**Kick-off: 1:20 model forklift**

Truck dealers want a gift for their customers, and collectors ask us for the same thing: an unpowered model of a four-tonne diesel counterbalance forklift that they can work with their fingers. They roll it over a desk, raise the forks and tilt the mast, and it should stay as they leave it. We plan 20,000 a year.

**Fixed by the real truck (full size):** wheelbase 1,900 mm; tyres 800 mm diameter in front and 620 mm behind; 1,400 mm over the front tyres; 2,140 mm over the driver's guard. Livery: yellow-orange truck, white engine hood, black seat, controls and wheels.

**Targets**
- Fits our gift box, 220 x 80 x 120 mm inside, with the forks on.
- Weighs 400 to 650 g, so that it feels solid but posts cheaply.
- Forks rise at least 90 mm, and come down to within 5 mm of the desk.
- Mast tilts at least 5 degrees forward and 10 back.
- One finger under the forks raises them with no more than 3 N, and the wheels stay on the desk.
- Raised or tilted, it holds a 20 g load at any position, also after five years on a heated office shelf.
- A hand leaning on the guard (50 N) does no damage. Nor does pushing the mast or backrest against an end of travel with 20 N.
- Factory cost 12 euros or less, packed.

**Who makes it:** we do, as a die-cast model maker. We have no lathes. Assembly is by hand, with screwdrivers, glue and small bench presses.

**Design reasoning**

**What the truck and the finger fix**

At 1:20 the wheelbase is 95 mm, the tyres are 40 and 31 mm, the width over the front tyres is 70 mm and the guard stands 107 mm high. The mass target picks the main material. Zinc shells with walls of about 1.5 mm bring the truck to an estimated 559 g, still to be weighed. The same shells in ABS would weigh a sixth as much and miss 400 g.

The finger is the harder customer. Pushing up under the forks, it also tries to lift the front wheels about the rear axle. With 5.5 N of weight centred about 47 mm behind the front axle, that happens at 5.5 x 48 / 125 = 2.1 N under the forks' heel, well before the 3 N limit. So whatever the finger raises must be light, and the friction that holds it must be small.

**90 mm of lift from a mast that fits the box**

A single fixed mast is the cheap answer. In a 120 mm box it can have about 112 mm of rail, so 90 mm of travel leaves a carriage only 22 mm tall. A push at the fork tips acts about 58 mm ahead of the rails, and a slider jams when its length is under 2 x 0.2 x 58 = 23 mm. It would lock.

I use two stages. The carriage has shoes spanning 45 mm, of which at least 38 mm stays on the guides. It moves 5.7 mm down and 52 mm up from its travelling height. Then it meets two studs and takes the inner mast up another 53 mm, with 36 mm of rail still guided. The total is 110.7 mm.

The outer mast is zinc. Its two channels have front lips broken into short lengths, with windows behind them, so that the die forms them from front and back without side slides. The inner mast is acetal and the carriage ABS: light, and unlike plastics that slide well on each other. They are coloured right through, because paint would rub off where they slide. The forks stay zinc, since their blades are only 2 mm thick.

**Staying where it is put**

A ratchet holds only at its steps. A tight fit would scatter with every coat of paint. So each motion gets its own spring.

A 0.15 mm stainless leaf on the carriage presses the backs of the guides with two arms of about 0.9 N. With two rubbing faces and friction of 0.2, it holds 2 x 0.9 x 2 x 0.2 = 0.7 N, against 0.39 N for carriage, forks and 20 g. The inner mast hangs on two ABS rods that slide in brass tubes. A wire hairpin in each rod's foot rubs the bore: four legs x 1.3 N x 0.2 = 1.0 N, against 0.47 N.

**Tilt**

The mast pivots on the front axle, which saves a separate shaft. Two 2 mm steel rods run from ears on the mast into acetal barrels riveted to the body. A slit makes two jaws of each barrel's mouth, and the rod spreads each lip by 0.25 mm. At about 6 N a jaw, the four hold 4 x 6 x 0.2 x 27 mm = 130 N mm when new, against about 35 N mm of mast and load.

Acetal relaxes, perhaps to a third of its grip over the years. The 43 N mm left would be almost no margin, and a loaded mast might lean on to its forward stop. So a stainless ring of 0.3 mm wire sits round each barrel's mouth, right over the lips, sunk in a groove because the mast passes 0.5 mm away. The rod spreads it with the jaws by 0.27 mm a side; at about 6.4 N/mm that adds 1.7 N a jaw, and bends the wire to about 1,700 MPa of the 2,000 or so that it bears. With relaxed jaws the tilt still holds 4 x 3.7 x 0.2 x 27 = 80 N mm. New, it holds 4 x 7.7 x 0.2 x 27 = 166 N mm, which a finger at the mast's top, 80 mm above the axle, feels as about 2 N.

At 12 degrees back the rods meet the rivets. At 6 degrees forward the mast's heel meets a chin on the base, with 10.8 mm of rod still in each barrel.

The worst 20 N push is at the raised backrest, 142 mm above the axle. The chin, 12 mm below the axle, then takes 237 N; it is 2.5 mm thick and 37 mm wide, and sees about 24 MPa. The 1.5 mm floor it hangs from is weaker: 237 x 4.75 / 15 mm³ = 75 MPa, still easy for zinc. Pushed back, the rods share 100 N. The acetal rails bend at the collar with 20 x 64 = 1,280 N mm, which is 47 MPa against a yield of about 65.

**A guard that can be leaned on**

The front posts lean 17 mm over their height. If 50 N lands on one of them, and the moment divides between top and foot, its 2.5 x 3 mm section sees about 117 MPa. ABS would break; zinc, yielding at a little over 200, holds. The load passes through the body and base to the wheels. About 41 N on one front wheel, 8 mm outside its bearing, bends the 3 mm axle to about 120 MPa, against a yield of about 300 for drawn low-carbon wire.

**Making the pieces for 12 euros**

Every extra paint colour means masking and another spray, so only the yellow metal is painted. The white hood and the black seat, grille, dashboard, column, steering wheel, levers, lamps and hubs are ABS in their own colour, as is the dark floor mat. Forks, hubs, tyres, lamps, levers, barrels and rods are alike within each pair, so one tool makes both. The rear axle doesn't steer: the tyres stand less than 2 mm from the base.

Body, base, counterweight, cowl, guard, outer mast and forks are zinc die castings. The first three are open shells with about 1 degree of draft, and finer draft where faces slide or seat. Slides form the body's step recesses and the counterweight's grille seat; pivot holes are drilled. The plastics are injection moulded; hood, seat, dashboard and hubs are cored from their hidden sides. The tyres are TPE, open toward the truck so that the core pulls straight out.

With no lathes, axles, rivets and pins are headed or cut from wire; axles and ear pins grip by rolled knurls. The lift cylinders are sawn from stock tube. The leaf is stamped and bent, and the hairpins and the barrels' rings are bent from wire. I buy only screws: five 2.2 x 6.5, two 2.2 x 9.5 and two 1.7 x 7, all forming their own threads.

**Order of assembly**

Each barrel gets its spring ring, pushed on from below. The barrels are riveted to the body first, while their lugs are open. Then come mat, hood with seat, column, brake lever, cowl, dashboard, levers and steering wheel. The guard is set down with its lamps on, and its pegs are spun over underneath before the base closes the body. The counterweight, with its grille, is screwed up through the base.

The mast is a bench job. Forks go on the carriage, and the carriage enters the inner mast from below; the leaf's screw makes it captive. Rods and hairpins go into their tubes, and the tubes into the outer mast. The inner mast drops in from above and is screwed to the rods. Last, the tilt rods enter their barrels, the axles go through base and mast, the ear pins are pressed in, and the wheels are pushed on.

**Check against the brief**

- Truck sizes: met, 95 mm wheelbase, 40 and 31 mm tyres, 70 mm over the tyres, 107 mm high. Livery: met, in the paint and plastics listed above.
- Box: met, 197 x 70.4 x 107 mm; the mud flaps are the widest point.
- Mass: estimated 559 g, to be weighed.
- Lift: met, 110.7 mm. A real truck's lift would scale to 120 to 150 mm; I gave that up for guide length.
- Forks down: met, 3.8 mm under the blades. Their tops are then at 5.8 mm, too high for an exact 1:20 European pallet, whose opening ends at 5 mm. The backrest clears the desk by only 0.3 mm, so the forks must come up a little before rolling.
- Tilt: met, 6 and 12 degrees. Full forward tilt needs the forks about 3.5 mm up from their lowest point.
- Finger force: missed over part of the forks. At the heel I estimate 0.9 N, then 1.5 N for the second stage, and 2.1 N with high friction, which is just where the wheels lift. From mid-fork outward the second stage needs a steadying hand, and at the tips it takes more than 3 N. There the first stage needs that hand too, at 0.9 / (1 - 23 / 38) = 2.3 N. Longer guides can't cure this: the wheels lift there at 1.5 N, and even with the rail's whole 93 mm guided, 1.0 N of friction and 0.3 N of unloaded weight would take 1.3 / (1 - 23 / 93) = 1.7 N. So I ask the buyer whether lifting near the heel will do, once a sample shows that the wheels stay down there; if not, the mast must be designed anew.
- Holding 20 g: to be tested, new and after ageing in warmth, since the barrels' rings are bent near their limit. With low friction the leaf holds 0.42 N against 0.39. If it slips, its arms must be bent further, which the finger will feel. With relaxed jaws the tilt holds 80 N mm, or 48 with friction as low as that, against 35.
- 50 N on the guard: met by calculation in posts and axle; roof grid, pegs and hubs to be tested.
- 20 N at the stops: met by calculation for chin, floor and rails; the outer mast, the backrest (at its top corners) and the joints are to be tested. The same push under one fork tip would reach about 220 MPa and may bend the blade. I ask the buyer whether the forks must bear that as well; if so, the blade needs a thicker root.
- Cost: not costed; it must be worked out before release, with hand assembly and packing. Own-colour plastics, shared tools, wire parts and stock tube serve it.

**Forks that tip the truck**

The model that follows doesn't have a mast that a finger can raise from anywhere under the forks. The buyer's answer on where the finger goes holds up its release.

design.py (build123d, millimetres) builds the pieces and their assembly, and ends with product, the parts list, where each made piece names the folder of its shop programs. Its other words: bodies: what moves as one, the first standing still; joins: how the copies of a body hold; joints: a tree, each at 0 in the pose drawn; holds_by: the pair that keeps a setting, or hand, or load; stops: copies that meet at the end of a range; loops: pins that close a linkage; rolls: how it runs on the floor; order: each copy with the way it comes from, and how far; show: about six seconds of the product at work; along: threaded on before the wire is fixed; carries: the load of its use; yearly: how many are made in a year; spec: the ratings, loads, sizes and flows of such a product. Part 1 of 2:

FILE: design.py
"""Die-cast model of a counterbalance forklift. x runs forward from the front axle, z up from the floor."""
from math import atan2, cos, degrees, hypot, pi, radians, sin, tan

from build123d import *


DRAFT, FINE = 1, 0.6  # degrees; FINE on the mast and where faces slide or seat
WALL, SKIN = 1.5, 1.4  # zinc and ABS walls
PLAY, SLIT = 0.25, 1  # across a cast or moulded seat, and a moulded slit
PEG, PEG_HOLE, STAKE_RIM, STAKE_H = 2, 2 + PLAY, 0.5, 0.7  # locating pegs, and the head of a staked peg or tang
HOLLOW_PEG = (2.5, 1.2)  # zinc pegs have a cored end, which is spun over with about 150 N, a seventh of what buckles a guard post
SCREW, SCREW_PAN, SCREW_HOLE = 2.2, 4.2, 2.5  # ST2.2 tapping screws
SCREW_LENGTH, PILOT, PILOT_DEPTH = 6.5, 1.9, 5.7  # in zinc
HOOD_SCREW, ABS_PILOT, HOOD_PILOT_DEPTH = 9.5, 1.8, 8.7  # in ABS

# Wheels: tyre radius, width, outer face, rim radius, depth of the dish, cap radius, cap below the face, radius of the six holes, lugs
FRONT = dict(r=20, width=13, face=35, rim=10.3, dish=4, cap=2.3, sunk=2, holes=6, lugs=30)
REAR = dict(r=15.5, width=10, face=32, rim=7.7, dish=2.8, cap=2.8, sunk=0.2, holes=4.6, lugs=34)
WHEELBASE, AXLE_Z, TREAD, NUTS, NUT_RING = 95, FRONT["r"], 0.9, 10, 3.6
AXLES = [(0, AXLE_Z), (-WHEELBASE, REAR["r"])]
AXLE_D, AXLE_HOLE, AXLE_LENGTH, KNURL = 3, 3.2, 58, 8  # the knurls rise to 3.15, and pass the bearings
HUB_Y, HUB_BOSS, HUB_GRIP = 20.9, 6, 0.04
TYRE_WALL, TYRE_STRETCH, RIB, RIB_HALF = 2.5, 0.4, 0.5, 1.2  # a rib on the hub lies in a groove of the tyre's bore

# Body
SILL_Z, ARCH_Z, DECK_Z, BODY_Y = 12, 35, 39, 33.2
UNDER_DECK = DECK_Z - WALL
BODY_REAR, ARCH_X, SILL_REAR, DECK_FRONT = -87, -81.6, -72.5, 1
FLAP_X, FLAP_LEAN, FLAP_T = -26.8, 15, 1.7
KNEE_Z, FENDER_RISE, FENDER_TIP, FENDER_Y, WELL_Y = 41.1, 9, 10.5, 35.2, 19.2
STEP_X, STEP_Z, STEP_Y = -30.6, (23.5, 31), 30
COVER_FRONT, COVER_Y, COVER_Z, NOTCH_X, NOTCH_Y = -71.7, 29.2, 60, -96.5, 24.5
LID_X, LID_Y, LID_H, VENT = (-95, -85), 20.5, 0.8, (-89.5, 15.5)
FOOT_X, FOOT_Z, FLAT_X, FLAT_Y = (-10, -3.7), (43.7, 49.4), (-3, 6.5), 26
BODY_POSTS, POST_D, POST_CORE = [(-61, 0), (-26, 0)], 4.8, 7.5

# Base
HULL_Y, HULL_REAR, WING_Y, FLOOR_Z, BASE_TOP, TOWER_BORE = 20.45, -113.2, 31.3, SILL_Z + WALL, UNDER_DECK - 0.1, 5.4

# Counterweight and grille: plans as (front, half width, corner, tail)
WEIGHT, LEDGE, SKIRT = (-87.1, 31.2, -112, -117.4), (-87.2, 33, -113.5, -118.4), (-104, 31.5, -113.5, -117.4)
WEIGHT_Z, LEDGE_Z, SKIRT_Z, SKIRT_ARCH, WEIGHT_LID = 61.7, 38.5, 16.5, -111.8, 2.4
WEIGHT_POSTS, LIFTING_HOLE = [(-105.5, -12.5), (-105.5, 12.5)], 3.2
SEAM_Z, SEAM_INSET = (58.1, 58.9), 0.8
GRILLE_X, GRILLE_Z, GRILLE_T, TAIL_LAMP_Y, TAIL_LAMP_Z = -106.3, (39.5, 56.8), 1.6, 27.5, (41.5, 45.3)
LOUVRES, LOUVRE_PITCH, LOUVRE_H, LOUVRE_Y, GRILLE_PEGS = 4, 3.2, 2.4, 23, [(-19, 48), (19, 48)]

# Hood, seat and mat
HOOD_Y, HOOD_Z, CROWN, CROWN_Y, INTAKE_X, INTAKE_Y = 29, 57.3, 0.9, 24.5, (-62.3, -58.5), 16.5
HOOD = [(-66, DECK_Z), (-31.9, DECK_Z), (-32, 46, 2), (-36.6, HOOD_Z, 1.8), (-65.2, HOOD_Z, 1.8)]
HOOD_POSTS, SEAT_PEGS, MAT_PEGS = [(-46, -8), (-46, 8)], [(-48, 0), (-41, 0)], [(-26, -16), (-26, 16)]
SEAT_Z, SEAT_NOSE, SEAT_TOP, SEAT_Y, SEAT_DISH = HOOD_Z + CROWN, 60.8, 79.8, 12, 0.8
SEAT = [(-55, SEAT_Z), (-36.2, SEAT_Z), (-33.3, 60.3, 1.6), (-33.9, 62.4, 1.3), (-41, 62.7, 20), (-48.8, 64.2, 1), (-51.8, SEAT_TOP, 1.2), (-54.6, SEAT_TOP, 1.2)]
SEAT_ROOM = [(-53.8, SEAT_Z), (-35.3, SEAT_Z), (-35.5, 60.5, 0.6), (-50.5, 61.8, 0.6), (-52.5, 73.5), (-53.5, 73.5)]
SHOULDER = [(3, SEAT_TOP + 1), (6.5, SEAT_TOP - 0.5, 4), (8, 77.3, 2), (11, 76.8, 2), (12.5, 73), (14, SEAT_TOP + 1)]
SEAT_MITRE = [(-56, SEAT_Z + 0.5), (-53.9, SEAT_Z + 0.9), (-48.3, 64.8), (-48.3, SEAT_TOP + 1), (-56, SEAT_TOP + 1)]
MAT_X, MAT_Y, MAT_T, TOE_X, TOE_Y, PEDALS_Y = (-31.7, -20.7), 26, 1.2, -16.3, 12.5, (-9, -3, 9.5)
PEDAL_TREADS, PEDAL_STEP = 3, (0.6, 1)

# Cowl and controls
COWL_X, COWL_DEPTH, COWL_Y, COWL_Z, COWL_LEAN = -0.8, 7.6, 25.5, 62.2, 16.5
COWL_TANGS, COWL_NOTCH = [(COWL_X - WALL / 2, y) for y in (-10, 10)], 53
COWL_TANG, COLUMN_TANG, BRAKE_TANG, LEVER_TANG = (WALL, 4), (3, 2), (4, 2.2), (3, 1.6)  # flat, so that each sets its piece's direction
DASH_X, DASH_PARTING, CONSOLE_X, CONSOLE_Y, CONSOLE_Z = (-16.2, -7.6), -12, -21.3, (-13.5, 1.8), 65.5
POD, RESERVOIR = (-1.5, 15, 69.6), (-10, -4, 66.4)  # from y, to y, top
STALK, STALK_X, STALK_D = (-13.9, 64.5), -20.3, 2.4
WHEEL_X, COLUMN_Y, WHEEL_Z, COLUMN_LEAN, COLUMN_D, WHEEL_R, WHEEL_HUB = -27.6, 4, 77.7, 24, 4, 7.9, 2.2
COLUMN_LENGTH = (WHEEL_Z - DECK_Z) / cos(radians(COLUMN_LEAN))
COLUMN_FOOT = (WHEEL_X + COLUMN_LENGTH * sin(radians(COLUMN_LEAN)), COLUMN_Y)
LEVERS, LEVER_PATH, LEVER_SOCKET = [(-18.6, -7.3), (-18.6, -11)], [(0, 0, 0), (0, 0, 12), (-8.5, 0, 15.8)], 2.4
BRAKE, BRAKE_LEAN, BRAKE_LENGTH = (-17, -15.6), 16, 30.5

# Overhead guard
ROOF_X, ROOF_Y, ROOF_Z, ROOF_FIELD, GUTTERS = (-71, -17), 26.5, (104, 107), 23.2, (-68, -19.4)
RIBS_X, RIBS, GRID_X, GRID, GRID_PITCH, GRID_BAR = (-65.5, -46.2), 15, -33.1, (3, 7), (8.2, 6.8), 1.5
POST_Y, POST_LEAN, POST_T = 29.6, 3, 2.5
REAR_POST = [(ROOF_X[0], DECK_Z), (-66.6, DECK_Z), (-64.5, ROOF_Z[0]), (-68.9, ROOF_Z[0])]
FRONT_POST = [(-8, FOOT_Z[1]), (-4.8, FOOT_Z[1]), (-22.2, ROOF_Z[0]), (-25.3, ROOF_Z[0])]
GUARD_PEGS = [(-69, 28.35, DECK_Z, WALL), (-6.8, 28.3, FOOT_Z[0], 2.8)]  # x, y, seat, grip
LAMP_X, LAMP_Z, LAMP_SIZE, LAMP_TAB, BRACKET_X, BRACKET_Z = -19.7, 100, (3.1, 6, 7.6), (1.6, 2), -15.2, (91, 95.3)

# Outer mast
MAST_X, MAST_Y, MAST_Z, MAST_TOE = (15, 23), (17, 18.5), (7.5, 100.5), 1.7
COLLAR_X, COLLAR_Y, COLLAR_Z, HEAD_Z = (2.7, 7, 16.3, 20.3), 23, (95.4, 98), 88
TIE_X, TIE_Z, TIE_OPENING = 6.3, (44, 51), 9
EAR, EAR_R, EAR_Z, EAR_Y, EAR_SLOT, PIN_HEAD = (18.5, 52.5), 3.3, 47.3, 24.3, 1.6, (2.4, 0.9)
PIN_D, PIN_LENGTH, PIN_NECK, PIN_HOLE = 1.6, 5.5, (1.68, 1.9), 5.9  # the knurled neck grips the whole outer cheek; the hole is blind
FLANGE_Y, LIP_Y, FLANGE_T, SHELF_Z, HEEL_X, ARM_R, ARM_Z = 15.5, 15.7, 1.4, (18, 20), 12.2, 4, (15.5, 27)
LIPS_Z = [(30, 37), (55, 64), (80, 87), (COLLAR_Z[1], MAST_Z[1])]  # the top lip ends above the collar

# Inner mast and lift cylinders. Inner mast, rods and carriage are plastic, so that a finger lifts them without raising the front wheels
DROP, FREE_LIFT, MAST_LIFT = 5.7, 52, 53  # carriage down, carriage up, inner mast up; each guide stays 35 long or more
RAM_X, RAM_Y, RAM_D, RAM_BOSS, SCREW_HEAD = 11, 12.8, 5, 3.6, (4.5, 1.2)
STOP_X, STOP_Y, STOP_Z = 24.7, (13.7, 15.3), (81.7, 83.7)
RAIL_X, RAIL_Y, RAIL_Z, GUIDE_X, GUIDE_Y, GUIDE_Z, RAIL_TIE_X = (16.6, 21.5), (13.4, 16.8), 7, 19.9, 11.5, 10.5, 18
RAIL_LEAD = (0.6, 1.5)  # the rails' feet taper on three sides, so that they run in past lips and flanges
RAM_BORE, RAM_SHORT, LIFT_ROD, ROD_FOOT, ROD_KEY = 4.4, 0.4, 3.4, 4.2, (2.6, 2.8)
HAIRPIN_D, HAIRPIN_R, HAIRPIN_LEG, HAIRPIN_KNEE, HAIRPIN_TAIL, HAIRPIN_Z = 0.6, 1.2, 11, 25, 1.5, 4.5  # lies in a slot of the rod's foot
HAIRPIN_PRELOAD = 8  # degrees by which it opens when free: four legs press their tubes with 1.3 N each, and hold 1 N against 0.47 N of mast and load
HAIRPIN_SPREAD = degrees(atan2((RAM_BORE - HAIRPIN_D) / 2 - HAIRPIN_R, HAIRPIN_LEG))
LIFT_SCREW, LIFT_SCREW_LENGTH, BRIDGE_HOLE, ROD_PILOT = 1.7, 7, 2, (1.35, 5.5)
RAM_TOP, BRIDGE_Z = COLLAR_Z[0] + 0.1, (COLLAR_Z[1] + 0.05, MAST_Z[1] - 0.05)
ROD_Z = SHELF_Z[1] + 0.05
ROD_LENGTH = BRIDGE_Z[0] - ROD_Z

# Carriage and forks
PLATE_X, FRAME_X, CARRIAGE_Y, CARRIAGE_Z = (26.3, 28.9), 30.2, 29.5, (6, 57.2)
FORK_Y, FORK_W, FORK_T, FORK_Z, FORK_TIP, FORK_TAPER = 7, 6.5, 2, 9.5, 78.7, 22
BARS_Z, SLATS_Y, MID_RAIL, FORK_PEGS = [(10, 17), (25, 33)], (-12, 0, 12), (44, 46), (13.5, 29)
SHOE_X, SHOE_Y, SHOES_Z = 18.3, (9.7, 13.1), [(10, 22), (40, 55)]
LEAF_Z, LEAF_W, LEAF_T, LEAF_R, LEAF_FLAT, LEAF_KNEE, LEAF_TIP = 25.5, 4, 0.15, 0.8, 3, 10, 13
WING, WING_W, WING_ANGLE = 1.2, 2.2, 25  # the leaf's feet are turned up at both ends like skids
LEAF_PRELOAD = 9  # degrees by which the arms are bent further than they sit: 0.9 N each, which hold 0.7 N against 0.39 N of carriage and load
LEAF_RISE = GUIDE_X - SHOE_X
LEAF_ANGLE = degrees(atan2(LEAF_RISE, LEAF_KNEE - LEAF_FLAT))

# Tilt cylinders
TILT_BACK, TILT_FORWARD = 12, 6
LUG, LUG_R, TILT_Y, LUGS_Y = (-14, 45), 3.1, 21.5, [(17.9, 19.35), (23.65, 26.4)]
BARREL_D, BARREL_LENGTH, TILT_ROD = 5, 20.8, 2
RIVET_D, RIVET_HEAD, RIVET_BORE, RIVET_HOLE = 2.5, 4, 1.8, 2.6
RIVET_GRIP, RIVET_RIM, RIVET_HOLLOW = LUGS_Y[1][1] - LUGS_Y[0][0], 0.45, 1.6
BARREL_EYE, BARREL_NECK, EYE_END, EYE_FLAT, EYE_HOLE = (5.4, 4), 4.6, 2.2, 2.4, 1.7
BARREL_BORE, JAW_LENGTH, JAW_LIP = 2.1, 9, 1  # an upright slit makes two jaws of the barrel's mouth, with a lip just inside it
JAW_PRELOAD = 0.25  # four jaws press their rods with 6 N each, and by themselves hold 130 N mm against 35 of mast and load
JAW_RING_D, JAW_SEAT, JAW_RING_GRIP, JAW_RING_RISE = 0.3, 2.1, 0.02, 30  # a spring ring over the lips, open on top, adds 1.7 N a jaw when the rod spreads it
CHEEK_Y, CHIN_Z = MAST_Y[1] + 0.1, 8  # ribs in the base that guide the mast's arms, and the lip under its nose
NOSE_X = (HEEL_X - (AXLE_Z - CHIN_Z) * sin(radians(TILT_FORWARD))) / cos(radians(TILT_FORWARD))  # the chin stops the heel of the mast

SIDES = (-1, 1)
ADD, CUT, KEEP = Mode.ADD, Mode.SUBTRACT, Mode.INTERSECT


def slope(angle):
    return tan(radians(angle))


def flap_x(z):
    return FLAP_X + (z - SILL_Z) * slope(FLAP_LEAN)


def fender_z(x):
    return KNEE_Z + (x - flap_x(KNEE_Z)) * slope(FENDER_RISE)


def cowl_x(z):
    return COWL_X - (z - DECK_Z) * slope(COWL_LEAN)


def post_y(z):
    return POST_Y - (z - DECK_Z) * slope(POST_LEAN)


def tilt_length(angle):
    """From the barrel's rivet to the rod's pin, with the mast tilted forward by angle."""
    ear = Vector(EAR[0], 0, EAR[1] - AXLE_Z).rotate(Axis.Y, angle)
    return hypot(ear.X - LUG[0], ear.Z + AXLE_Z - LUG[1])


TILT_ROD_LENGTH = round(tilt_length(-TILT_BACK) - RIVET_D / 2, 1)  # it meets the rivet at full back tilt


def rect(u0, u1, v0, v1, r=0):
    return [(u0, v0, r), (u1, v0, r), (u1, v1, r), (u0, v1, r)]


def centred(at, size, grow=0):
    (u, v), w, h = at, (size[0] + grow) / 2, (size[1] + grow) / 2
    return rect(u - w, u + w, v - h, v + h)


def row(middle, pitch, count):
    return [middle + (k - (count - 1) / 2) * pitch for k in range(count)]


def ring(r, count):
    return [(r * sin(2 * pi * k / count), r * cos(2 * pi * k / count)) for k in range(count)]


def mirrored(half):
    return half + [(u, -v, *r) for u, v, *r in reversed(half)]


def placed(axis, start, end, solid):
    """Lays a solid that rises along z from start toward end. Sketch axes: y z for "x", x z for "y", x y for "z"."""
    plane, way = {"x": (Plane.YZ, 1), "y": (Plane.XZ, -1), "z": (Plane.XY, 1)}[axis]
    return plane.offset(way * start) * (solid if way * (end - start) > 0 else solid.mirror(Plane.XY))


def sketched(corners):
    """A sketch from corners (u, v) or (u, v, radius)."""
    with BuildSketch() as sketch:
        Polygon([c[:2] for c in corners], align=None)
        for u, v, r in [c for c in corners if len(c) == 3 and c[2]]:
            fillet(sketch.vertices().sort_by_distance((u, v))[0], r)
    return sketch.sketch


def pad(axis, start, end, outline, draft=0, mode=ADD):
    """Extrudes a sketch, or a list of corners, along an axis; it narrows from start to end by the draft."""
    face = Face((sketched(outline) if isinstance(outline, list) else outline).face().outer_wire())
    solid = extrude(face, abs(end - start), taper=draft, mode=Mode.PRIVATE)
    add(placed(axis, start, end, solid), mode=mode)


def pegs(axis, start, end, centres, d, draft=0, mode=ADD):
    """Round pegs or holes along an axis, d across at start."""
    h = abs(end - start)
    one = Solid.make_cone(d / 2, d / 2 - h * slope(draft), h) if draft else Solid.make_cylinder(d / 2, h)
    add([placed(axis, start, end, Pos(*c) * one) for c in centres], mode=mode)


def spin(profile, mode=ADD):
    """Revolves corners (r, z, radius) about z."""
    revolve(Plane.XZ * sketched(profile), Axis.Z, mode=mode)


def staked_pegs(axis, seat, way, grip, centres, staked, d=PEG, bore=0):
    """Pegs through a wall: with their heads, or as cast, longer by the same volume."""
    head, end = d + 2 * STAKE_RIM, seat + way * grip
    tip = end + way * STAKE_H * (1 if staked else (head**2 - bore**2) / (d**2 - bore**2))
    pegs(axis, seat, tip, centres, d, 0.5)
    if staked:
        pegs(axis, end, tip, centres, head, 10)
    if bore:
        pegs(axis, tip, end - way * STAKE_H, centres, bore, 0.5, CUT)


def staked_tang(at, size, seat, staked):
    """A flat tang through the deck: with its head, or as moulded, longer by the same volume."""
    (w, t), end, grow = size, seat - WALL, 2 * STAKE_RIM
    pad("z", seat, end - (0 if staked else STAKE_H * (w + grow) * (t + grow) / (w * t)), centred(at, size))
    if staked:
        pad("z", end, end - STAKE_H, centred(at, size, grow))


def arch(x, z, r, bottom):
    """A lug's outline: round above its pin, flaring down to its root."""
    with BuildSketch() as sketch:
        with Locations((x, z)):
            Circle(r)
        Polygon((x - r, z), (x - r - 0.1, bottom), (x + r + 0.1, bottom), (x + r, z), align=None)
    return sketch.sketch


SIDE_PANEL = [(BODY_REAR - 0.5, 65), (BODY_REAR, ARCH_Z), (ARCH_X, ARCH_Z, 1.5), (SILL_REAR, SILL_Z), (FLAP_X + 1, SILL_Z), (flap_x(65) + 1, 65)]
STEP = [(STEP_X, STEP_Z[0]), (flap_x(STEP_Z[0]), STEP_Z[0]), (flap_x(STEP_Z[1]), STEP_Z[1]), (STEP_X, STEP_Z[1])]
FENDER = [(FLAP_X, SILL_Z), (FLAP_X + FLAP_T, SILL_Z), (flap_x(KNEE_Z - 1.3) + FLAP_T, KNEE_Z - 1.3),
          (FENDER_TIP, fender_z(FENDER_TIP) - WALL), (FENDER_TIP, fender_z(FENDER_TIP), 0.6), (flap_x(KNEE_Z), KNEE_Z, 1)]


def body_room(mode):
    with BuildPart() as room:
        pad("z", SILL_Z - 1, UNDER_DECK, rect(NOTCH_X - 4, MAST_X[0], WALL + 0.2 - BODY_Y, BODY_Y - WALL - 0.2), DRAFT)
        for s in SIDES:  # backing of the step recess
            pad("z", DECK_Z, STEP_Z[0] - 1.2, rect(STEP_X - WALL, MAST_X[1], s * (STEP_Y - 1.4), s * FENDER_Y), DRAFT, CUT)
        fillet(room.edges().group_by(Axis.Z)[-1], 0.5)
        pad("z", UNDER_DECK, COVER_Z - WALL, rect(NOTCH_X - 4, COVER_FRONT - WALL, WALL - COVER_Y, COVER_Y - WALL, 1), DRAFT)
        fillet(room.edges().group_by(Axis.Z)[-1], 0.5)
    add(room.part, mode=mode)

def make_body(drilled=True):
    with BuildPart() as body:
        pad("z", SILL_Z, DECK_Z, rect(BODY_REAR - 5, 0, -BODY_Y, BODY_Y), 0.7)
        fillet(body.edges().filter_by(Axis.X).group_by(Axis.Z)[-1], 0.9)
        pad("z", DECK_Z, COVER_Z, rect(BODY_REAR - 5, COVER_FRONT, -COVER_Y, COVER_Y, 1.5), DRAFT)
        fillet(body.edges().group_by(Axis.Z)[-1], 0.8)
        pad("y", -40, 40, SIDE_PANEL, mode=KEEP)
        with BuildPart() as fenders:
            pad("y", WELL_Y + 0.2, 40, FENDER)
            pad("z", SILL_Z, 50, rect(FLAP_X - 5, MAST_X[0], 0, FENDER_Y), 0.7, KEEP)
            mirror(about=Plane.XZ)
        body_room(CUT)
        pad("z", UNDER_DECK, DECK_Z, rect(flap_x(UNDER_DECK), DECK_FRONT, -WELL_Y - 1, WELL_Y + 1))
        with BuildPart() as fittings:
            knee = flap_x(UNDER_DECK) + 0.5
            pad("x", knee, FENDER_TIP, [(WELL_Y, UNDER_DECK), (WELL_Y + 1.6, UNDER_DECK), (WELL_Y + 1.8, 47), (WELL_Y + 0.2, 47)])
            pad("y", 0, 40, [(knee, UNDER_DECK), (FENDER_TIP - 0.3, UNDER_DECK), (FENDER_TIP, fender_z(FENDER_TIP) - 1), (flap_x(KNEE_Z) + 1, KNEE_Z - 0.5)], mode=KEEP)
            for (y0, y1), root in zip(LUGS_Y, (DECK_Z - 0.5, KNEE_Z + 0.2)):
                with BuildPart():
                    pad("y", y0, y1, arch(*LUG, LUG_R, root))
                    pad("z", root, 50, rect(LUG[0] - 5, LUG[0] + 5, y0, y1), FINE, KEEP)
            x, y, seat, grip = GUARD_PEGS[1]
            pad("z", seat - grip, seat, rect(FOOT_X[0] - 0.1, FOOT_X[1] + 0.1, FLAT_Y + 0.2, y + 2, 0.5))
            x0, x1 = FLAT_X[0], FLAT_X[1] + WALL
            pad("y", WELL_Y + 1, FLAT_Y + WALL, [(x0, FOOT_Z[0] - WALL), (x1, FOOT_Z[0] - WALL), (x1 + 0.2, fender_z(x1) - 1), (x0, fender_z(x0) - 1)])
            mirror(about=Plane.XZ)
        for s in SIDES:  # flats that clear the tilt barrels
            pad("z", 47, FOOT_Z[0], rect(*FLAT_X, s * (WELL_Y - 1), s * FLAT_Y), 3, CUT)
            pad("y", s * STEP_Y, s * FENDER_Y, STEP, mode=CUT)
        # Radiator lid, reaching into the counterweight, with two pear-shaped vents
        pad("z", COVER_Z - WALL, COVER_Z, rect(NOTCH_X + 0.2, LID_X[1], 0.2 - NOTCH_Y, NOTCH_Y - 0.2, 1), DRAFT)
        pad("z", COVER_Z, COVER_Z + LID_H, rect(*LID_X, -LID_Y, LID_Y, 1), 10)
        for s in SIDES:
            x, y = VENT[0], s * VENT[1]
            pad("z", COVER_Z + LID_H, COVER_Z - WALL, [(x - 4.5, y, 0.6), (x + 0.5, y - 2.4, 2), (x + 3.2, y, 1.4), (x + 0.5, y + 2.4, 2)], mode=CUT)
        # Posts for the base, cored from above, and holes for what stands on the deck
        pegs("z", FLOOR_Z, UNDER_DECK, BODY_POSTS, POST_D, -0.8)
        pegs("z", FLOOR_Z, FLOOR_Z + PILOT_DEPTH, BODY_POSTS, PILOT, DRAFT, CUT)
        pegs("z", DECK_Z, DECK_Z - POST_CORE, BODY_POSTS, 2.8, 2, CUT)
        pegs("z", DECK_Z, UNDER_DECK, HOOD_POSTS, SCREW_HOLE, mode=CUT)
        pegs("z", DECK_Z, UNDER_DECK, MAT_PEGS, PEG_HOLE, mode=CUT)
        for x, y, seat, grip in GUARD_PEGS:
            pegs("z", seat, seat - grip, [(x, -y), (x, y)], HOLLOW_PEG[0] + PLAY, mode=CUT)
        for at, size in [(COLUMN_FOOT, COLUMN_TANG), (BRAKE, BRAKE_TANG), *[(at, COWL_TANG) for at in COWL_TANGS]]:
            pad("z", DECK_Z, UNDER_DECK, centred(at, size, PLAY), mode=CUT)
        if drilled:
            pegs("y", -BODY_Y, BODY_Y, [LUG], RIVET_HOLE, mode=CUT)
    return body.part


def base_wings(inset):
    """Side view of the tray between the wheels: its walls follow the rear arch and the mud flap."""
    rear, front, lean = SILL_REAR + 0.3 + 1.1 * inset, FLAP_T - 1.1 * inset, (SILL_REAR - ARCH_X) / (ARCH_Z - SILL_Z)
    heights = SILL_Z + inset, BASE_TOP
    return [(flap_x(z) + front, z) for z in heights] + [(rear - (z - SILL_Z) * lean, z) for z in reversed(heights)]


def base_hull(inset, mode):
    """The tray of the base: a narrow hull from end to end, and wings between the wheels. With an inset, its room."""
    grow = (BASE_TOP - SILL_Z) * slope(DRAFT)
    y = HULL_Y + grow - 1.1 * inset
    with BuildPart() as hull:
        pad("y", -50, 50, base_wings(inset))
        if not inset:
            pad("z", SILL_Z, BASE_TOP, rect(HULL_REAR, 0, -WING_Y, WING_Y), DRAFT, KEEP)
        with BuildPart() as keel:
            pad("z", BASE_TOP, SILL_Z + inset, rect(HULL_REAR + inset, NOSE_X + grow + 10 * inset, -y, y, 1.5), DRAFT)
            if inset:
                fillet(keel.edges().group_by(Axis.Z)[0], 0.6)
    add(hull.part, mode=mode)


def base_notches(mode):
    for s in SIDES:  # room for the backing of the steps
        pad("z", BASE_TOP, STEP_Z[0] - 1.6, rect(STEP_X, flap_x(BASE_TOP) + 3, s * (STEP_Y - 2), s * 40), DRAFT, mode)


def make_base(drilled=True):
    with BuildPart() as base:
        base_hull(0, ADD)
        base_hull(WALL, CUT)
        base_notches(CUT)
        pad("z", SILL_Z, CHIN_Z, rect(NOSE_X - 2.5, NOSE_X, -CHEEK_Y, CHEEK_Y), DRAFT)
        for s in SIDES:
            pad("z", FLOOR_Z, AXLE_Z + ARM_R, rect(-ARM_R, ARM_R, s * CHEEK_Y, s * (CHEEK_Y + 1)), DRAFT)
        pegs("z", FLOOR_Z, BASE_TOP, WEIGHT_POSTS, TOWER_BORE + 2 * WALL, DRAFT)  # hollow towers carry the counterweight
        pegs("z", SILL_Z, BASE_TOP - WALL, WEIGHT_POSTS, TOWER_BORE, DRAFT, CUT)
        pegs("z", BASE_TOP, BASE_TOP - WALL, WEIGHT_POSTS, SCREW_HOLE, mode=CUT)
        pegs("z", FLOOR_Z, SILL_Z, BODY_POSTS, SCREW_HOLE, mode=CUT)
        if drilled:
            pegs("y", -BODY_Y, BODY_Y, AXLES, AXLE_HOLE, mode=CUT)
    return base.part


def tail(front, y, corner, tip, inset=0, rear=0, r=2.5):
    """Plan of the counterweight: straight sides and a bowed tail."""
    front, y, corner, tip = front - inset, y - inset, corner + rear, tip + rear
    with BuildSketch() as plan:
        with BuildLine():
            Polyline((corner, y), (front, y), (front, -y), (corner, -y))
            ThreePointArc((corner, -y), (tip, 0), (corner, y))
        make_face()
        fillet(plan.vertices(), r)
    return plan.sketch


def weight_room(mode):
    with BuildPart() as room:
        pad("z", SKIRT_Z - 1, UNDER_DECK, tail(BODY_REAR, *SKIRT[1:], 1.6, 1.7, 1), DRAFT)
        pad("z", UNDER_DECK, WEIGHT_Z - WEIGHT_LID, tail(*WEIGHT, 2.8, 3, 1.5), DRAFT)
        fillet(room.edges().group_by(Axis.Z)[-1], 0.8)
    add(room.part, mode=mode)


def grille_band(inset, mode):
    """What lies behind the grille's front edge and outside its seat."""
    with BuildPart() as band:
        pad("x", WEIGHT[3] - 20, GRILLE_X - inset, rect(-50, 50, GRILLE_Z[0] + inset - 0.33, GRILLE_Z[1] - inset + 0.33), FINE)
        with BuildPart(mode=CUT):
            pad("z", ARCH_Z, WEIGHT_Z, grille_plan(GRILLE_T))
    add(band.part, mode=mode)


def grille_plan(inset):
    y, corner, tip = WEIGHT[1] - inset, WEIGHT[2] - 0.3 + inset, WEIGHT[3] - 0.5 + inset
    with BuildSketch() as plan:
        with BuildLine():
            Polyline((corner, y - 0.1), (WEIGHT[0], y + 0.3), (WEIGHT[0], -y - 0.3), (corner, 0.1 - y))
            ThreePointArc((corner, 0.1 - y), (tip, 0), (corner, y - 0.1))
        make_face()
        fillet(plan.vertices().group_by(Axis.X)[0], 2.6 - inset)
    return plan.sketch


def weight_seam(low, mode):
    """The groove round the tail, above the grille."""
    with BuildPart() as seam:
        pad("x", WEIGHT[3] - 20, GRILLE_X, rect(-50, 50, low, SEAM_Z[1]))
        pad("z", ARCH_Z, WEIGHT_Z, tail(*WEIGHT, SEAM_INSET, SEAM_INSET, 1.8), mode=CUT)
    add(seam.part, mode=mode)


def make_counterweight():
    with BuildPart() as weight:
        pad("z", ARCH_Z, WEIGHT_Z, tail(*WEIGHT), DRAFT)
        fillet(weight.edges().group_by(Axis.Z)[-1], 1.2)
        with BuildPart() as ledge:
            pad("z", ARCH_Z, LEDGE_Z, tail(*LEDGE, r=1.5), DRAFT)
            chamfer(ledge.edges().group_by(Axis.Z)[-1], 0.45)
        with BuildPart():
            pad("z", ARCH_Z, SKIRT_Z, tail(*SKIRT, r=1.2), FINE)
            pad("y", -40, 40, [(SKIRT_ARCH - 0.3, 10), (SKIRT_ARCH, ARCH_Z - 0.5, 7), (SKIRT[0] + 1, ARCH_Z), (BODY_REAR, ARCH_Z), (BODY_REAR, 10)], mode=CUT)
        weight_room(CUT)
        pad("z", WEIGHT_Z, ARCH_Z, rect(NOTCH_X - 0.05, 0, -NOTCH_Y - 0.05, NOTCH_Y + 0.05, 1.2), DRAFT, CUT)
        grille_band(0, CUT)
        weight_seam(SEAM_Z[0], CUT)
        pegs("x", WEIGHT[3], WEIGHT[2] + 2, GRILLE_PEGS, PEG_HOLE, mode=CUT)
        # The two lifting holes core out the screw posts
        pegs("z", BASE_TOP, WEIGHT_Z - WEIGHT_LID, WEIGHT_POSTS, POST_D, -DRAFT)
        pegs("z", BASE_TOP, BASE_TOP + PILOT_DEPTH, WEIGHT_POSTS, PILOT, DRAFT, CUT)
        pegs("z", WEIGHT_Z, WEIGHT_Z - POST_CORE, WEIGHT_POSTS, LIFTING_HOLE, 2, CUT)
    return weight.part


def grille_face():
    with BuildPart() as face:
        pad("z", ARCH_Z, WEIGHT_Z, grille_plan(0))
        with BuildPart(mode=CUT):  # louvres between the tail lamps
            for z in row(sum(GRILLE_Z) / 2, LOUVRE_PITCH, LOUVRES):
                pad("x", WEIGHT[3] - 1, WEIGHT[2], rect(-LOUVRE_Y, LOUVRE_Y, z - LOUVRE_H / 2, z + LOUVRE_H / 2), 3)
            for s in SIDES:
                pad("x", WEIGHT[3] - 1, GRILLE_X - 2.5, rect(s * TAIL_LAMP_Y, s * FENDER_Y, *TAIL_LAMP_Z), DRAFT)
            pad("z", ARCH_Z, WEIGHT_Z, grille_plan(0.6), mode=CUT)
    add(face.part)


def make_grille():
    with BuildPart() as grille:
        grille_face()
        grille_band(0.1, KEEP)
        pegs("x", WEIGHT[2] - 3, WEIGHT[2] + 0.3, GRILLE_PEGS, PEG)
    return grille.part


def hood_room(mode):
    with BuildPart() as room:
        rear, _, knee, nose, back = HOOD
        pad("y", -HOOD_Y, HOOD_Y, [(rear[0] + SKIN, DECK_Z), (knee[0] - SKIN + 0.1, DECK_Z), (knee[0] - SKIN, knee[1] - 0.3, 1),
                                   (nose[0] - 0.9, HOOD_Z - SKIN + 0.3, 1), (back[0] + SKIN, HOOD_Z - SKIN + 0.3, 1)])
        pad("z", DECK_Z, HOOD_Z, rect(-80, 0, SKIN - HOOD_Y, HOOD_Y - SKIN), DRAFT, KEEP)
        fillet([e for e in room.edges() if abs(e.center().Y) > CROWN_Y and e.center().Z > DECK_Z + 1], 0.5)
        pad("z", HOOD_Z - SKIN + 0.3, SEAT_Z - SKIN, rect(INTAKE_X[1] + 1, nose[0] - 2, 1 - CROWN_Y, CROWN_Y - 1), 40)
    add(room.part, mode=mode)


def make_hood():
    with BuildPart() as hood:
        pad("y", -40, 40, HOOD)
        pad("z", DECK_Z, SEAT_Z, rect(-80, 0, -HOOD_Y, HOOD_Y), DRAFT, KEEP)
        fillet([e for e in hood.edges() if abs(e.center().Y) > 20 and e.center().Z > DECK_Z + 1], 1)
        pad("z", HOOD_Z, SEAT_Z, rect(HOOD[4][0] + 1.7, HOOD[3][0] - 1.3, -CROWN_Y, CROWN_Y, 2), 40)
        pad("z", SEAT_Z, HOOD_Z + 0.1, rect(*INTAKE_X, -INTAKE_Y, INTAKE_Y, 1.2), 25, CUT)  # air intake
        hood_room(CUT)
        pegs("z", DECK_Z, HOOD_Z, HOOD_POSTS, 4.5, -0.5)  # screw posts, cored from under the seat
        pegs("z", DECK_Z, DECK_Z + HOOD_PILOT_DEPTH, HOOD_POSTS, ABS_PILOT, 0.5, CUT)
        pegs("z", SEAT_Z, DECK_Z + HOOD_PILOT_DEPTH + SKIN, HOOD_POSTS, 2.6, DRAFT, CUT)
        pegs("z", SEAT_Z, HOOD_Z - SKIN, SEAT_PEGS, PEG_HOLE, mode=CUT)
    return hood.part


def seat_room(mode):
    with BuildPart() as room:
        pad("y", -SEAT_Y, SEAT_Y, SEAT_ROOM)
        pad("z", SEAT_Z, SEAT_TOP, rect(-60, 0, SKIN - SEAT_Y, SEAT_Y - SKIN), DRAFT, KEEP)
    add(room.part, mode=mode)


def make_seat():
    with BuildPart() as seat:
        pad("y", -20, 20, SEAT)
        pad("z", SEAT_Z, SEAT_TOP + 1, rect(-60, 0, -SEAT_Y, SEAT_Y), DRAFT, KEEP)
        fillet([e for e in seat.edges() if abs(e.center().Y) > 10 and e.center().Z > SEAT_Z + 0.1], 0.8)
        for s in SIDES:  # shoulders beside the head rest
            pad("x", -60, -40, [(s * y, *rest) for y, *rest in SHOULDER], mode=CUT)
        with BuildPart(mode=CUT):  # the back is a little narrower than the cushion, which it meets in a mitre
            pad("y", -20, 20, SEAT_MITRE)
            pad("z", SEAT_Z, SEAT_TOP + 1, rect(-60, 0, 0.3 - SEAT_Y, SEAT_Y - 0.3), DRAFT, CUT)
        with BuildPart(mode=CUT):  # hollow between the bolsters
            for y, out in ((-0.7 * SEAT_Y, 0.1), (-SEAT_Y / 3, -SEAT_DISH), (SEAT_Y / 3, -SEAT_DISH), (0.7 * SEAT_Y, 0.1)):
                with BuildSketch(Plane.XZ.offset(y)):
                    with Locations((out, out)):
                        Polygon((-33, 62.4), (-41, 62.75), (-48.7, 64.3), (-52.1, SEAT_TOP + 2), (-33, SEAT_TOP + 2), align=None)
            loft(ruled=True)
        seat_room(CUT)
        pegs("z", SEAT_Z + 3.8, SEAT_Z - 2, SEAT_PEGS[:1], PEG + 0.05, 0.5)
        pegs("z", SEAT_Z + 3.2, SEAT_Z - 2, SEAT_PEGS[1:], PEG + 0.05, 0.5)
    return seat.part


def make_floor_mat(staked=True):
    top, toe, (run, rise) = DECK_Z + MAT_T, TOE_X, PEDAL_STEP
    treads = [(toe - 3.3 + k * run + u, top + 2.5 + k * rise + v) for k in range(PEDAL_TREADS) for u, v in ((0, 0), (run - 0.1, 0))]
    with BuildPart() as mat:
        pad("z", DECK_Z, top, mirrored([(MAT_X[0], MAT_Y), (MAT_X[1], MAT_Y, 0.5), (MAT_X[1], TOE_Y), (toe, TOE_Y)]), 3)
        for y in PEDALS_Y:
            with BuildPart():
                pad("y", y - 3, y + 3, [(toe - 3.4, top), (toe - 0.4, top), (toe - 0.6, top + 5.5), (toe - 1.5, top + 5.5), *reversed(treads)])
                pad("z", top, top + 6, rect(MAT_X[1] - 1, toe + 1, y - 1.9, y + 1.9), 2, KEEP)
        staked_pegs("z", DECK_Z, -1, WALL, MAT_PEGS, staked)
    return mat.part


def cowl_foot():
    return [(x, fender_z(x) + 0.1) for x in (-30, COWL_X)] + [(COWL_X, 0), (-30, 0)]


def make_cowl(staked=True):
    rear = COWL_X - COWL_DEPTH
    with BuildPart() as cowl:
        with BuildSketch(Plane.XY.offset(DECK_Z)):
            Polygon(mirrored([(COWL_X, COWL_Y), (rear, COWL_Y - 0.1), (rear, COWL_Y - 1.2), (COWL_X - WALL, COWL_Y - 1.3)]), align=None)
        extrude(amount=(COWL_Z - DECK_Z) / cos(radians(COWL_LEAN)), dir=(-slope(COWL_LEAN), 0, 1))
        pad("y", -30, 30, [(cowl_x(COWL_Z), COWL_Z), (-20, COWL_Z - 0.15), (-20, 70), (0, 70)], mode=CUT)
        for s in SIDES:  # the sides stand on the fenders; the tilt barrels pass inside them
            pad("y", s * (WELL_Y - 0.4), s * 30, cowl_foot(), mode=CUT)
            pad("x", -20, 0, rect(s * (WELL_Y - 0.4), s * (COWL_Y - 1.3), ARCH_Z, COWL_NOTCH), mode=CUT)
        for at in COWL_TANGS:
            staked_tang(at, COWL_TANG, DECK_Z, staked)
    return cowl.part


def console(inset, mode):
    (y0, y1), back = CONSOLE_Y, CONSOLE_X + inset
    foot = back + (COWL_Z - ARCH_Z) * slope(COWL_LEAN)
    with BuildPart() as box:
        pad("x", DASH_PARTING, -25, rect(y0 + inset, y1 - inset, DECK_Z + inset, COWL_Z if inset else CONSOLE_Z), FINE)
        pad("y", y0, y1, [(0, ARCH_Z), (foot, ARCH_Z), (back, COWL_Z), (back + 0.3, CONSOLE_Z + 1, 2), (0, CONSOLE_Z + 1)], mode=KEEP)
    add(box.part, mode=mode)


def lever_sockets(top, mode):
    for at in LEVERS:
        pad("z", top, CONSOLE_Z - LEVER_SOCKET, centred(at, LEVER_TANG, 0.12), mode=mode)


def make_dashboard():
    top = COWL_Z + WALL

    def hump(y0, y1, z):
        return [(y0, top - 1), (y1, top - 1), (y1 - 0.5, z, 1.2), (y0 + 0.5, z, 1.2)]

    with BuildPart() as dash:
        for x in DASH_X:
            pad("x", DASH_PARTING, x, rect(-COWL_Y, COWL_Y, COWL_Z, top), FINE)
        for x in (DASH_PARTING - 2, DASH_PARTING + 1.2):
            pad("x", DASH_PARTING, x, hump(*POD), 2)
            for s in SIDES:  # ribs between the sides of the cowl
                pad("x", DASH_PARTING, x, rect(s * (COWL_Y - 2.6), s * (COWL_Y - 1.35), COWL_Z - 1.8, top - 1))
        pad("x", DASH_PARTING, DASH_X[1] - 0.8, hump(*RESERVOIR), 2)
        console(0, ADD)
        pegs("x", DASH_PARTING, STALK_X, [STALK], STALK_D, FINE)
        console(SKIN, CUT)
        lever_sockets(CONSOLE_Z, CUT)
    return dash.part

def make_steering_column(staked=True):
    """Stands on its foot, at the origin."""
    lean = Plane((0, 0, 0), x_dir=(0, 1, 0), z_dir=(-slope(COLUMN_LEAN), 0, 1))
    h, neck = COWL_Z - DECK_Z - 0.05, COLUMN_LENGTH - WHEEL_HUB
    with BuildPart() as column:
        with BuildPart(mode=Mode.PRIVATE) as shaft:
            spin([(0, -3), (COLUMN_D / 2, -3), (COLUMN_D / 2, neck - 2.5), (2.4, neck - 2), (2.4, neck), (PEG / 2, neck), (PEG / 2, neck + 2), (0, neck + 2)])
        add(lean * shaft.part)
        split(bisect_by=Plane.XY)
        pad("y", -1.4, 1.4, [(-8, h - 5), (-1, h - 1.5), (-1, h), (-10, h)])  # bracket under the dashboard
        staked_tang((0, 0), COLUMN_TANG, 0, staked)
    return column.part


def make_steering_wheel():
    with BuildPart() as wheel:
        Torus(WHEEL_R, 0.85, rotation=(0, 0, 60))
        spin([(0, 1.3), (1.7, 1.3, 0.5), (2.4, 0), (2.2, -WHEEL_HUB), (PEG_HOLE / 2, -WHEEL_HUB), (PEG_HOLE / 2, 0), (0, 0)])
        with PolarLocations(WHEEL_R / 2 + 0.8, 3):
            Box(WHEEL_R - 1.6, 1.2, 1)
        knob = Vector(WHEEL_R, 0).rotate(Axis.Z, 135)
        pegs("z", 0.1, 3.2, [(knob.X, knob.Y)], 1.4, DRAFT)
    return wheel.part


def make_lever():
    with BuildPart() as lever:
        with BuildLine() as path:
            FilletPolyline(*LEVER_PATH, radius=2)
        with BuildSketch():
            Circle(1.25)
        sweep()
        with Locations(path.line @ 1):
            Sphere(1.7, rotation=(90, 0, 0))
        pegs("z", 0, 2.5, [(0, 0)], 3.5, 9)  # boot
        pad("z", 0, 0.2 - LEVER_SOCKET, centred((0, 0), LEVER_TANG))
    return lever.part


def make_brake_lever(staked=True):
    with BuildPart() as brake:
        with BuildPart(mode=Mode.PRIVATE) as bar:
            spin([(0, 0), (1.25, 0), (1.25, BRAKE_LENGTH - 4.5), (1.8, BRAKE_LENGTH - 4), (1.8, BRAKE_LENGTH, 1), (0, BRAKE_LENGTH)])
        add(Pos(0.8, 0, 3) * Rot(0, -BRAKE_LEAN, 0) * bar.part)
        pad("y", -1.4, 1.4, [(-3.2, 0), (2.6, 0), (2.6, 5.5, 1.5), (-3.2, 5.5, 2.5)])  # quadrant
        staked_tang((0, 0), BRAKE_TANG, 0, staked)
    return brake.part


def roof_pocket(mode):
    pad("z", ROOF_Z[0], ROOF_Z[1] - WALL, rect(*RIBS_X, -ROOF_FIELD, ROOF_FIELD, 1), 3, mode)


def make_guard(staked=True):
    z0, z1 = ROOF_Z
    (low, lip), (tab, half) = BRACKET_Z, LAMP_TAB
    bracket = [(LAMP_X + 1, low), (BRACKET_X, low), (BRACKET_X, lip), (BRACKET_X - 1.2, lip), (BRACKET_X - 1.2, lip - 1), (LAMP_X, lip - 1), (LAMP_X, LAMP_Z - half),
               (LAMP_X + tab, LAMP_Z - half), (LAMP_X + tab, LAMP_Z + half), (LAMP_X, LAMP_Z + half), (LAMP_X, z0), (LAMP_X - 3, z0)]
    with BuildPart() as guard:
        pad("z", z0, z1, rect(*ROOF_X, -ROOF_Y, ROOF_Y, 0.6), 2)
        fillet(guard.edges().group_by(Axis.Z)[-1], 0.4)
        for x in GUTTERS:
            pad("z", z1, z1 - 1.2, rect(x - 0.85, x + 0.85, -ROOF_FIELD, ROOF_FIELD), 3, CUT)
        roof_pocket(CUT)
        with BuildPart(mode=CUT):
            for x in row(sum(RIBS_X) / 2, (RIBS_X[1] - RIBS_X[0]) / RIBS, RIBS):
                pad("y", -ROOF_FIELD, ROOF_FIELD, [(x - 0.45, z1), (x, z1 - 0.25), (x + 0.45, z1)])
            w, h = (GRID_PITCH[0] - GRID_BAR) / 2, (GRID_PITCH[1] - GRID_BAR) / 2
            for x in row(GRID_X, GRID_PITCH[0], GRID[0]):
                pad("z", z1, z1 - 0.4, rect(x - w, x + w, -ROOF_FIELD, ROOF_FIELD))  # the bars lie lower than the cross members
                for y in row(0, GRID_PITCH[1], GRID[1]):
                    pad("z", z1, z0, rect(x - w, x + w, y - h, y + h), 2)
        with BuildPart():
            for outline, proud in ((REAR_POST, 0), (FRONT_POST, 0), (bracket, 0), (rect(*FOOT_X, *FOOT_Z), 0.5)):
                face = Face(Wire.make_polygon([(x, post_y(z) - POST_T, z) for x, z, *_ in outline]))
                add(Solid.extrude(face, (0, POST_T + proud, 0)))
            for x, y, seat, grip in GUARD_PEGS:
                staked_pegs("z", seat, -1, grip, [(x, y)], staked, *HOLLOW_PEG)
            mirror(about=Plane.XZ)
    return guard.part


def lamp_socket(mode):  # for the tab on the guard
    pad("x", 0, LAMP_TAB[0] + 0.1, rect(-POST_T / 2 - 0.2, POST_T / 2 + 0.2, -LAMP_TAB[1] - 0.1, LAMP_TAB[1] + 0.1), mode=mode)


def make_lamp():
    deep, w, h = LAMP_SIZE
    with BuildPart() as lamp:
        pad("x", 0, deep, rect(-w / 2, w / 2, -h / 2, h / 2, 0.6), DRAFT)
        pegs("x", deep, deep + 1.1, [(0, 0)], w - 0.6, 15)
        fillet(lamp.edges().group_by(Axis.X)[-1], 0.8)
        lamp_socket(CUT)
    return lamp.part


def bracket_pad(x, plan, z0, z1, mode=ADD):
    """A level plate behind the parting at x, drafted toward the rear."""
    with BuildPart() as plate:
        pad("z", z0, z1, plan)
        pad("x", x, 0, rect(-30, 30, z0, z1), FINE, KEEP)
    add(plate.part, mode=mode)


def fork_slot(y, half, back):
    """Plan of a seat that opens forward, round at the back."""
    return [(MAST_X[0], y - half - 0.1), (MAST_X[0], y + half + 0.1), (back, y + half, half - 0.05), (back, y - half, half - 0.05)]


def mast_pockets(mode):
    """The seats of the lift cylinders and the openings in the ties."""
    x, seat, gland = MAST_X[0], (RAM_D + PLAY) / 2, (LIFT_ROD + PLAY) / 2
    with BuildPart() as pockets:
        for y in (-RAM_Y, RAM_Y):
            for z0, z1 in ((TIE_Z[0] - 1, TIE_Z[1] + 1), (HEAD_Z - 1, RAM_TOP + 0.05)):
                bracket_pad(x, fork_slot(y, seat, RAM_X - seat), z0, z1)
            pad("z", RAM_TOP - 1, COLLAR_Z[1] + 1, fork_slot(y, gland, RAM_X - gland))  # passes the rod, holds its key and meets its stop
        for back, z0, z1 in ((RAM_X - RAM_BOSS + 0.1, *COLLAR_Z), (TIE_X + 2, *TIE_Z)):
            pad("z", z0 - 1, z1 + 1, mirrored([(x, TIE_OPENING), (back, TIE_OPENING - 0.2, 1)]))
    add(pockets.part, mode=mode)


def lip_windows(mode):
    """Breaks in the rear flanges, through which the die forms the front lips."""
    for z0, z1 in LIPS_Z:
        for s in SIDES:
            pad("x", MAST_X[0], MAST_X[1] - FLANGE_T + 0.1, rect(s * (FLANGE_Y - 0.2), s * (MAST_Y[0] + 0.16), z0, z1 + 0.1), FINE, mode)


def make_outer_mast(drilled=True):
    (x0, x1), (y0, y1), (z0, z1) = MAST_X, MAST_Y, MAST_Z
    with BuildPart() as mast:
        with BuildPart():
            pad("x", x0, x1, rect(y0, y1, z0, z1), FINE)
            pad("x", x0, x0 + FLANGE_T, rect(FLANGE_Y, y0 + 0.5, z0, COLLAR_Z[1]))
            pad("x", x1, x1 + 0.6, rect(y0 + 0.09, y1 - 0.09, z1 - 4.5, z1 - 0.09))
            pad("x", x1, x1 + MAST_TOE, rect(y0 + 0.09, y1 - 0.09, z0 + 0.09, z0 + 2, 0.5), DRAFT)
            with BuildPart():  # the collar's ends, beside the uprights
                pad("x", x0, x1, rect(y1 - 0.5, COLLAR_Y, *COLLAR_Z), FINE)
                pad("z", *COLLAR_Z, [(x0, y0), (x0, COLLAR_Y + 1), (COLLAR_X[2], COLLAR_Y + 1), (COLLAR_X[3], y0 + 1), (COLLAR_X[3], y0)], mode=KEEP)
            with BuildPart():  # forked ear for the tilt rod
                for x in (EAR[0] - EAR_R - 0.1, EAR[0] + EAR_R + 0.1):
                    pad("x", EAR[0], x, rect(y1 - 0.5, EAR_Y, EAR_Z, EAR[1] + 5), FINE)
                pad("y", 0, 30, arch(*EAR, EAR_R, EAR_Z), mode=KEEP)
                for x in (x0, x1):
                    pad("x", x, EAR[0], rect(TILT_Y - EAR_SLOT / 2 - 0.04, TILT_Y + EAR_SLOT / 2 + 0.04, EAR_Z + 1.7, 60), FINE, CUT)
            with BuildPart():  # arm to the front axle
                pad("x", x0, -5, rect(FLANGE_Y, y1, 0, 40), FINE)
                pad("y", 0, 30, [(x0, ARM_Z[0]), (-ARM_R, AXLE_Z - ARM_R, ARM_R - 0.3), (-ARM_R, AXLE_Z + ARM_R, ARM_R - 0.3), (x0, ARM_Z[1])], mode=KEEP)
            bracket_pad(x0, fork_slot(RAM_Y, RAM_BOSS, RAM_X - RAM_BOSS), HEAD_Z, COLLAR_Z[0] + 0.5)  # cylinder head
            mirror(about=Plane.XZ)
        bracket_pad(x0, mirrored([(x0, COLLAR_Y), (COLLAR_X[1], COLLAR_Y - 0.1), (COLLAR_X[0], y0)]), *COLLAR_Z)
        bracket_pad(x0, mirrored([(x0, y1), (TIE_X, y1 - 0.1, 1.5)]), *TIE_Z)
        bracket_pad(x0, rect(AXLE_D / 2 + 1, x0, -y0, y0), *SHELF_Z)
        pad("x", x0, HEEL_X, rect(-y1 + 0.2, y1 - 0.2, z0, SHELF_Z[0] + 0.5))
        mast_pockets(CUT)
        lip_windows(CUT)
        for a, b in LIPS_Z:
            for s in SIDES:
                pad("x", x1 - FLANGE_T + 0.1, x1, rect(s * LIP_Y, s * (y0 + 0.5), a + 0.1, b - 0.1))
        if drilled:
            pegs("y", -30, 30, [(0, AXLE_Z)], AXLE_HOLE, mode=CUT)
            for s in SIDES:
                pegs("y", s * EAR_Y, s * (EAR_Y - PIN_HOLE), [EAR], PIN_D, mode=CUT)
                pegs("y", s * (EAR_Y - PIN_HOLE), s * (EAR_Y - PIN_HOLE - 0.28 * PIN_D), [EAR], PIN_D, 59, CUT)  # the drill's point
    return mast.part


def rail_tie():
    """The tie between the rails' feet. The shoes pass in front of it; the screw of the friction leaf lands on its peak."""
    half = [(RAIL_Y[0] + 1, RAIL_Z + 0.1), (RAIL_Y[0] + 1, GUIDE_Z - 0.1), (SHOE_Y[0], GUIDE_Z - 0.1), (3, LEAF_Z - DROP - SCREW_PAN / 2)]
    return half + [(-y, z) for y, z in reversed(half)]


def make_inner_mast():
    (back, front), (y0, y1), top, (lead, rise) = RAIL_X, RAIL_Y, MAST_Z[1], RAIL_LEAD
    with BuildPart() as mast:
        for x in RAIL_X:
            pad("x", GUIDE_X, x, rect(y0, y1, RAIL_Z, top), FINE)
        pad("x", GUIDE_X, front, rect(GUIDE_Y, y0 + 0.5, GUIDE_Z, top), FINE)  # guide for the shoes
        pad("x", front, STOP_X, rect(*STOP_Y, *STOP_Z), DRAFT)  # top stop of the carriage
        pad("x", back, front, [(y1, RAIL_Z), (y1 - lead, RAIL_Z), (y1, RAIL_Z + rise)], mode=CUT)
        mirror(about=Plane.XZ)
        pad("x", RAIL_TIE_X, back, rail_tie())
        for face, way in zip(RAIL_X, SIDES):
            pad("y", -MAST_Y[0], MAST_Y[0], [(face, RAIL_Z), (face - way * lead, RAIL_Z), (face, RAIL_Z + rise)], mode=CUT)
        with BuildPart():  # bridge; a level seat underneath sets the rods upright
            r, seat, taper = RAM_BOSS, BRIDGE_Z[0], back * slope(FINE)
            pad("z", COLLAR_Z[1], top, mirrored([(back, RAM_Y + r + 0.1), (RAM_X - r, RAM_Y + r, 3), (RAM_X - r, RAM_Y - r + 0.1, 3), (RAM_X + 0.6, RAM_Y - r)]))
            pad("y", -30, 30, [(back, COLLAR_Z[1]), (back, top), (0, top - taper), (0, seat + taper), (RAM_X - 1.4, seat), (RAM_X + 1.4, seat)], mode=KEEP)
        pegs("z", top, COLLAR_Z[1], [(RAM_X, -RAM_Y), (RAM_X, RAM_Y)], BRIDGE_HOLE, mode=CUT)
    return mast.part


def make_lift_cylinder():
    with BuildPart() as tube:
        spin(rect(RAM_BORE / 2, RAM_D / 2, 0, RAM_TOP - SHELF_Z[1] - RAM_SHORT))
    return tube.part


def rod_pilot(top, mode):
    pegs("z", top, ROD_LENGTH - ROD_PILOT[1], [(0, 0)], ROD_PILOT[0], mode=mode)


def hairpin_path():
    """From tip to tip, round its bend at the origin."""
    with BuildLine() as path:
        bend = JernArc((0, -HAIRPIN_R), (1, 0), HAIRPIN_R, 90 - HAIRPIN_SPREAD)
        leg = PolarLine(bend @ 1, HAIRPIN_LEG, 90 - HAIRPIN_SPREAD)
        knee = JernArc(leg @ 1, leg % 1, HAIRPIN_R, HAIRPIN_KNEE)
        PolarLine(knee @ 1, HAIRPIN_TAIL, direction=knee % 1)
        mirror(about=Plane.YZ)
    return Plane.YZ * path.wire()


def make_lift_spring():
    path = hairpin_path()
    with BuildPart() as spring:
        with BuildSketch(Plane(path @ 0, z_dir=path % 0)):
            Circle(HAIRPIN_D / 2)
        sweep(path=path)
    return spring.part


def make_lift_rod():
    """Its foot is the mast's top stop. While its screw is driven, it stands on the shelf and its key lies in the collar's slot."""
    r, top, stop, (reach, key_h), spring = LIFT_ROD / 2, ROD_LENGTH, RAM_TOP - MAST_LIFT - ROD_Z, ROD_KEY, make_lift_spring().bounding_box()
    with BuildPart() as rod:
        spin([(0, 0), (ROD_FOOT / 2, 0, 0.5), (ROD_FOOT / 2, stop), (r, stop), (r, top), (0, top)])
        for s in SIDES:
            pad("y", s * ROD_FOOT / 2, 0, rect(-SLIT / 2, SLIT / 2, HAIRPIN_Z + spring.min.Z - 0.1, HAIRPIN_Z + spring.max.Z + 0.2), FINE, CUT)
        half = [(r - 0.05, top), (r - 0.05, top - key_h / 2), (r / 2, top - key_h)]
        pad("x", 0, reach, half + [(-y, z) for y, z in reversed(half)])
        rod_pilot(top, CUT)
    return rod.part


def shoe_groove(s):
    return rect(GUIDE_X - PLAY, RAIL_X[1] + 0.05, s * (GUIDE_Y - 0.15), s * 20)
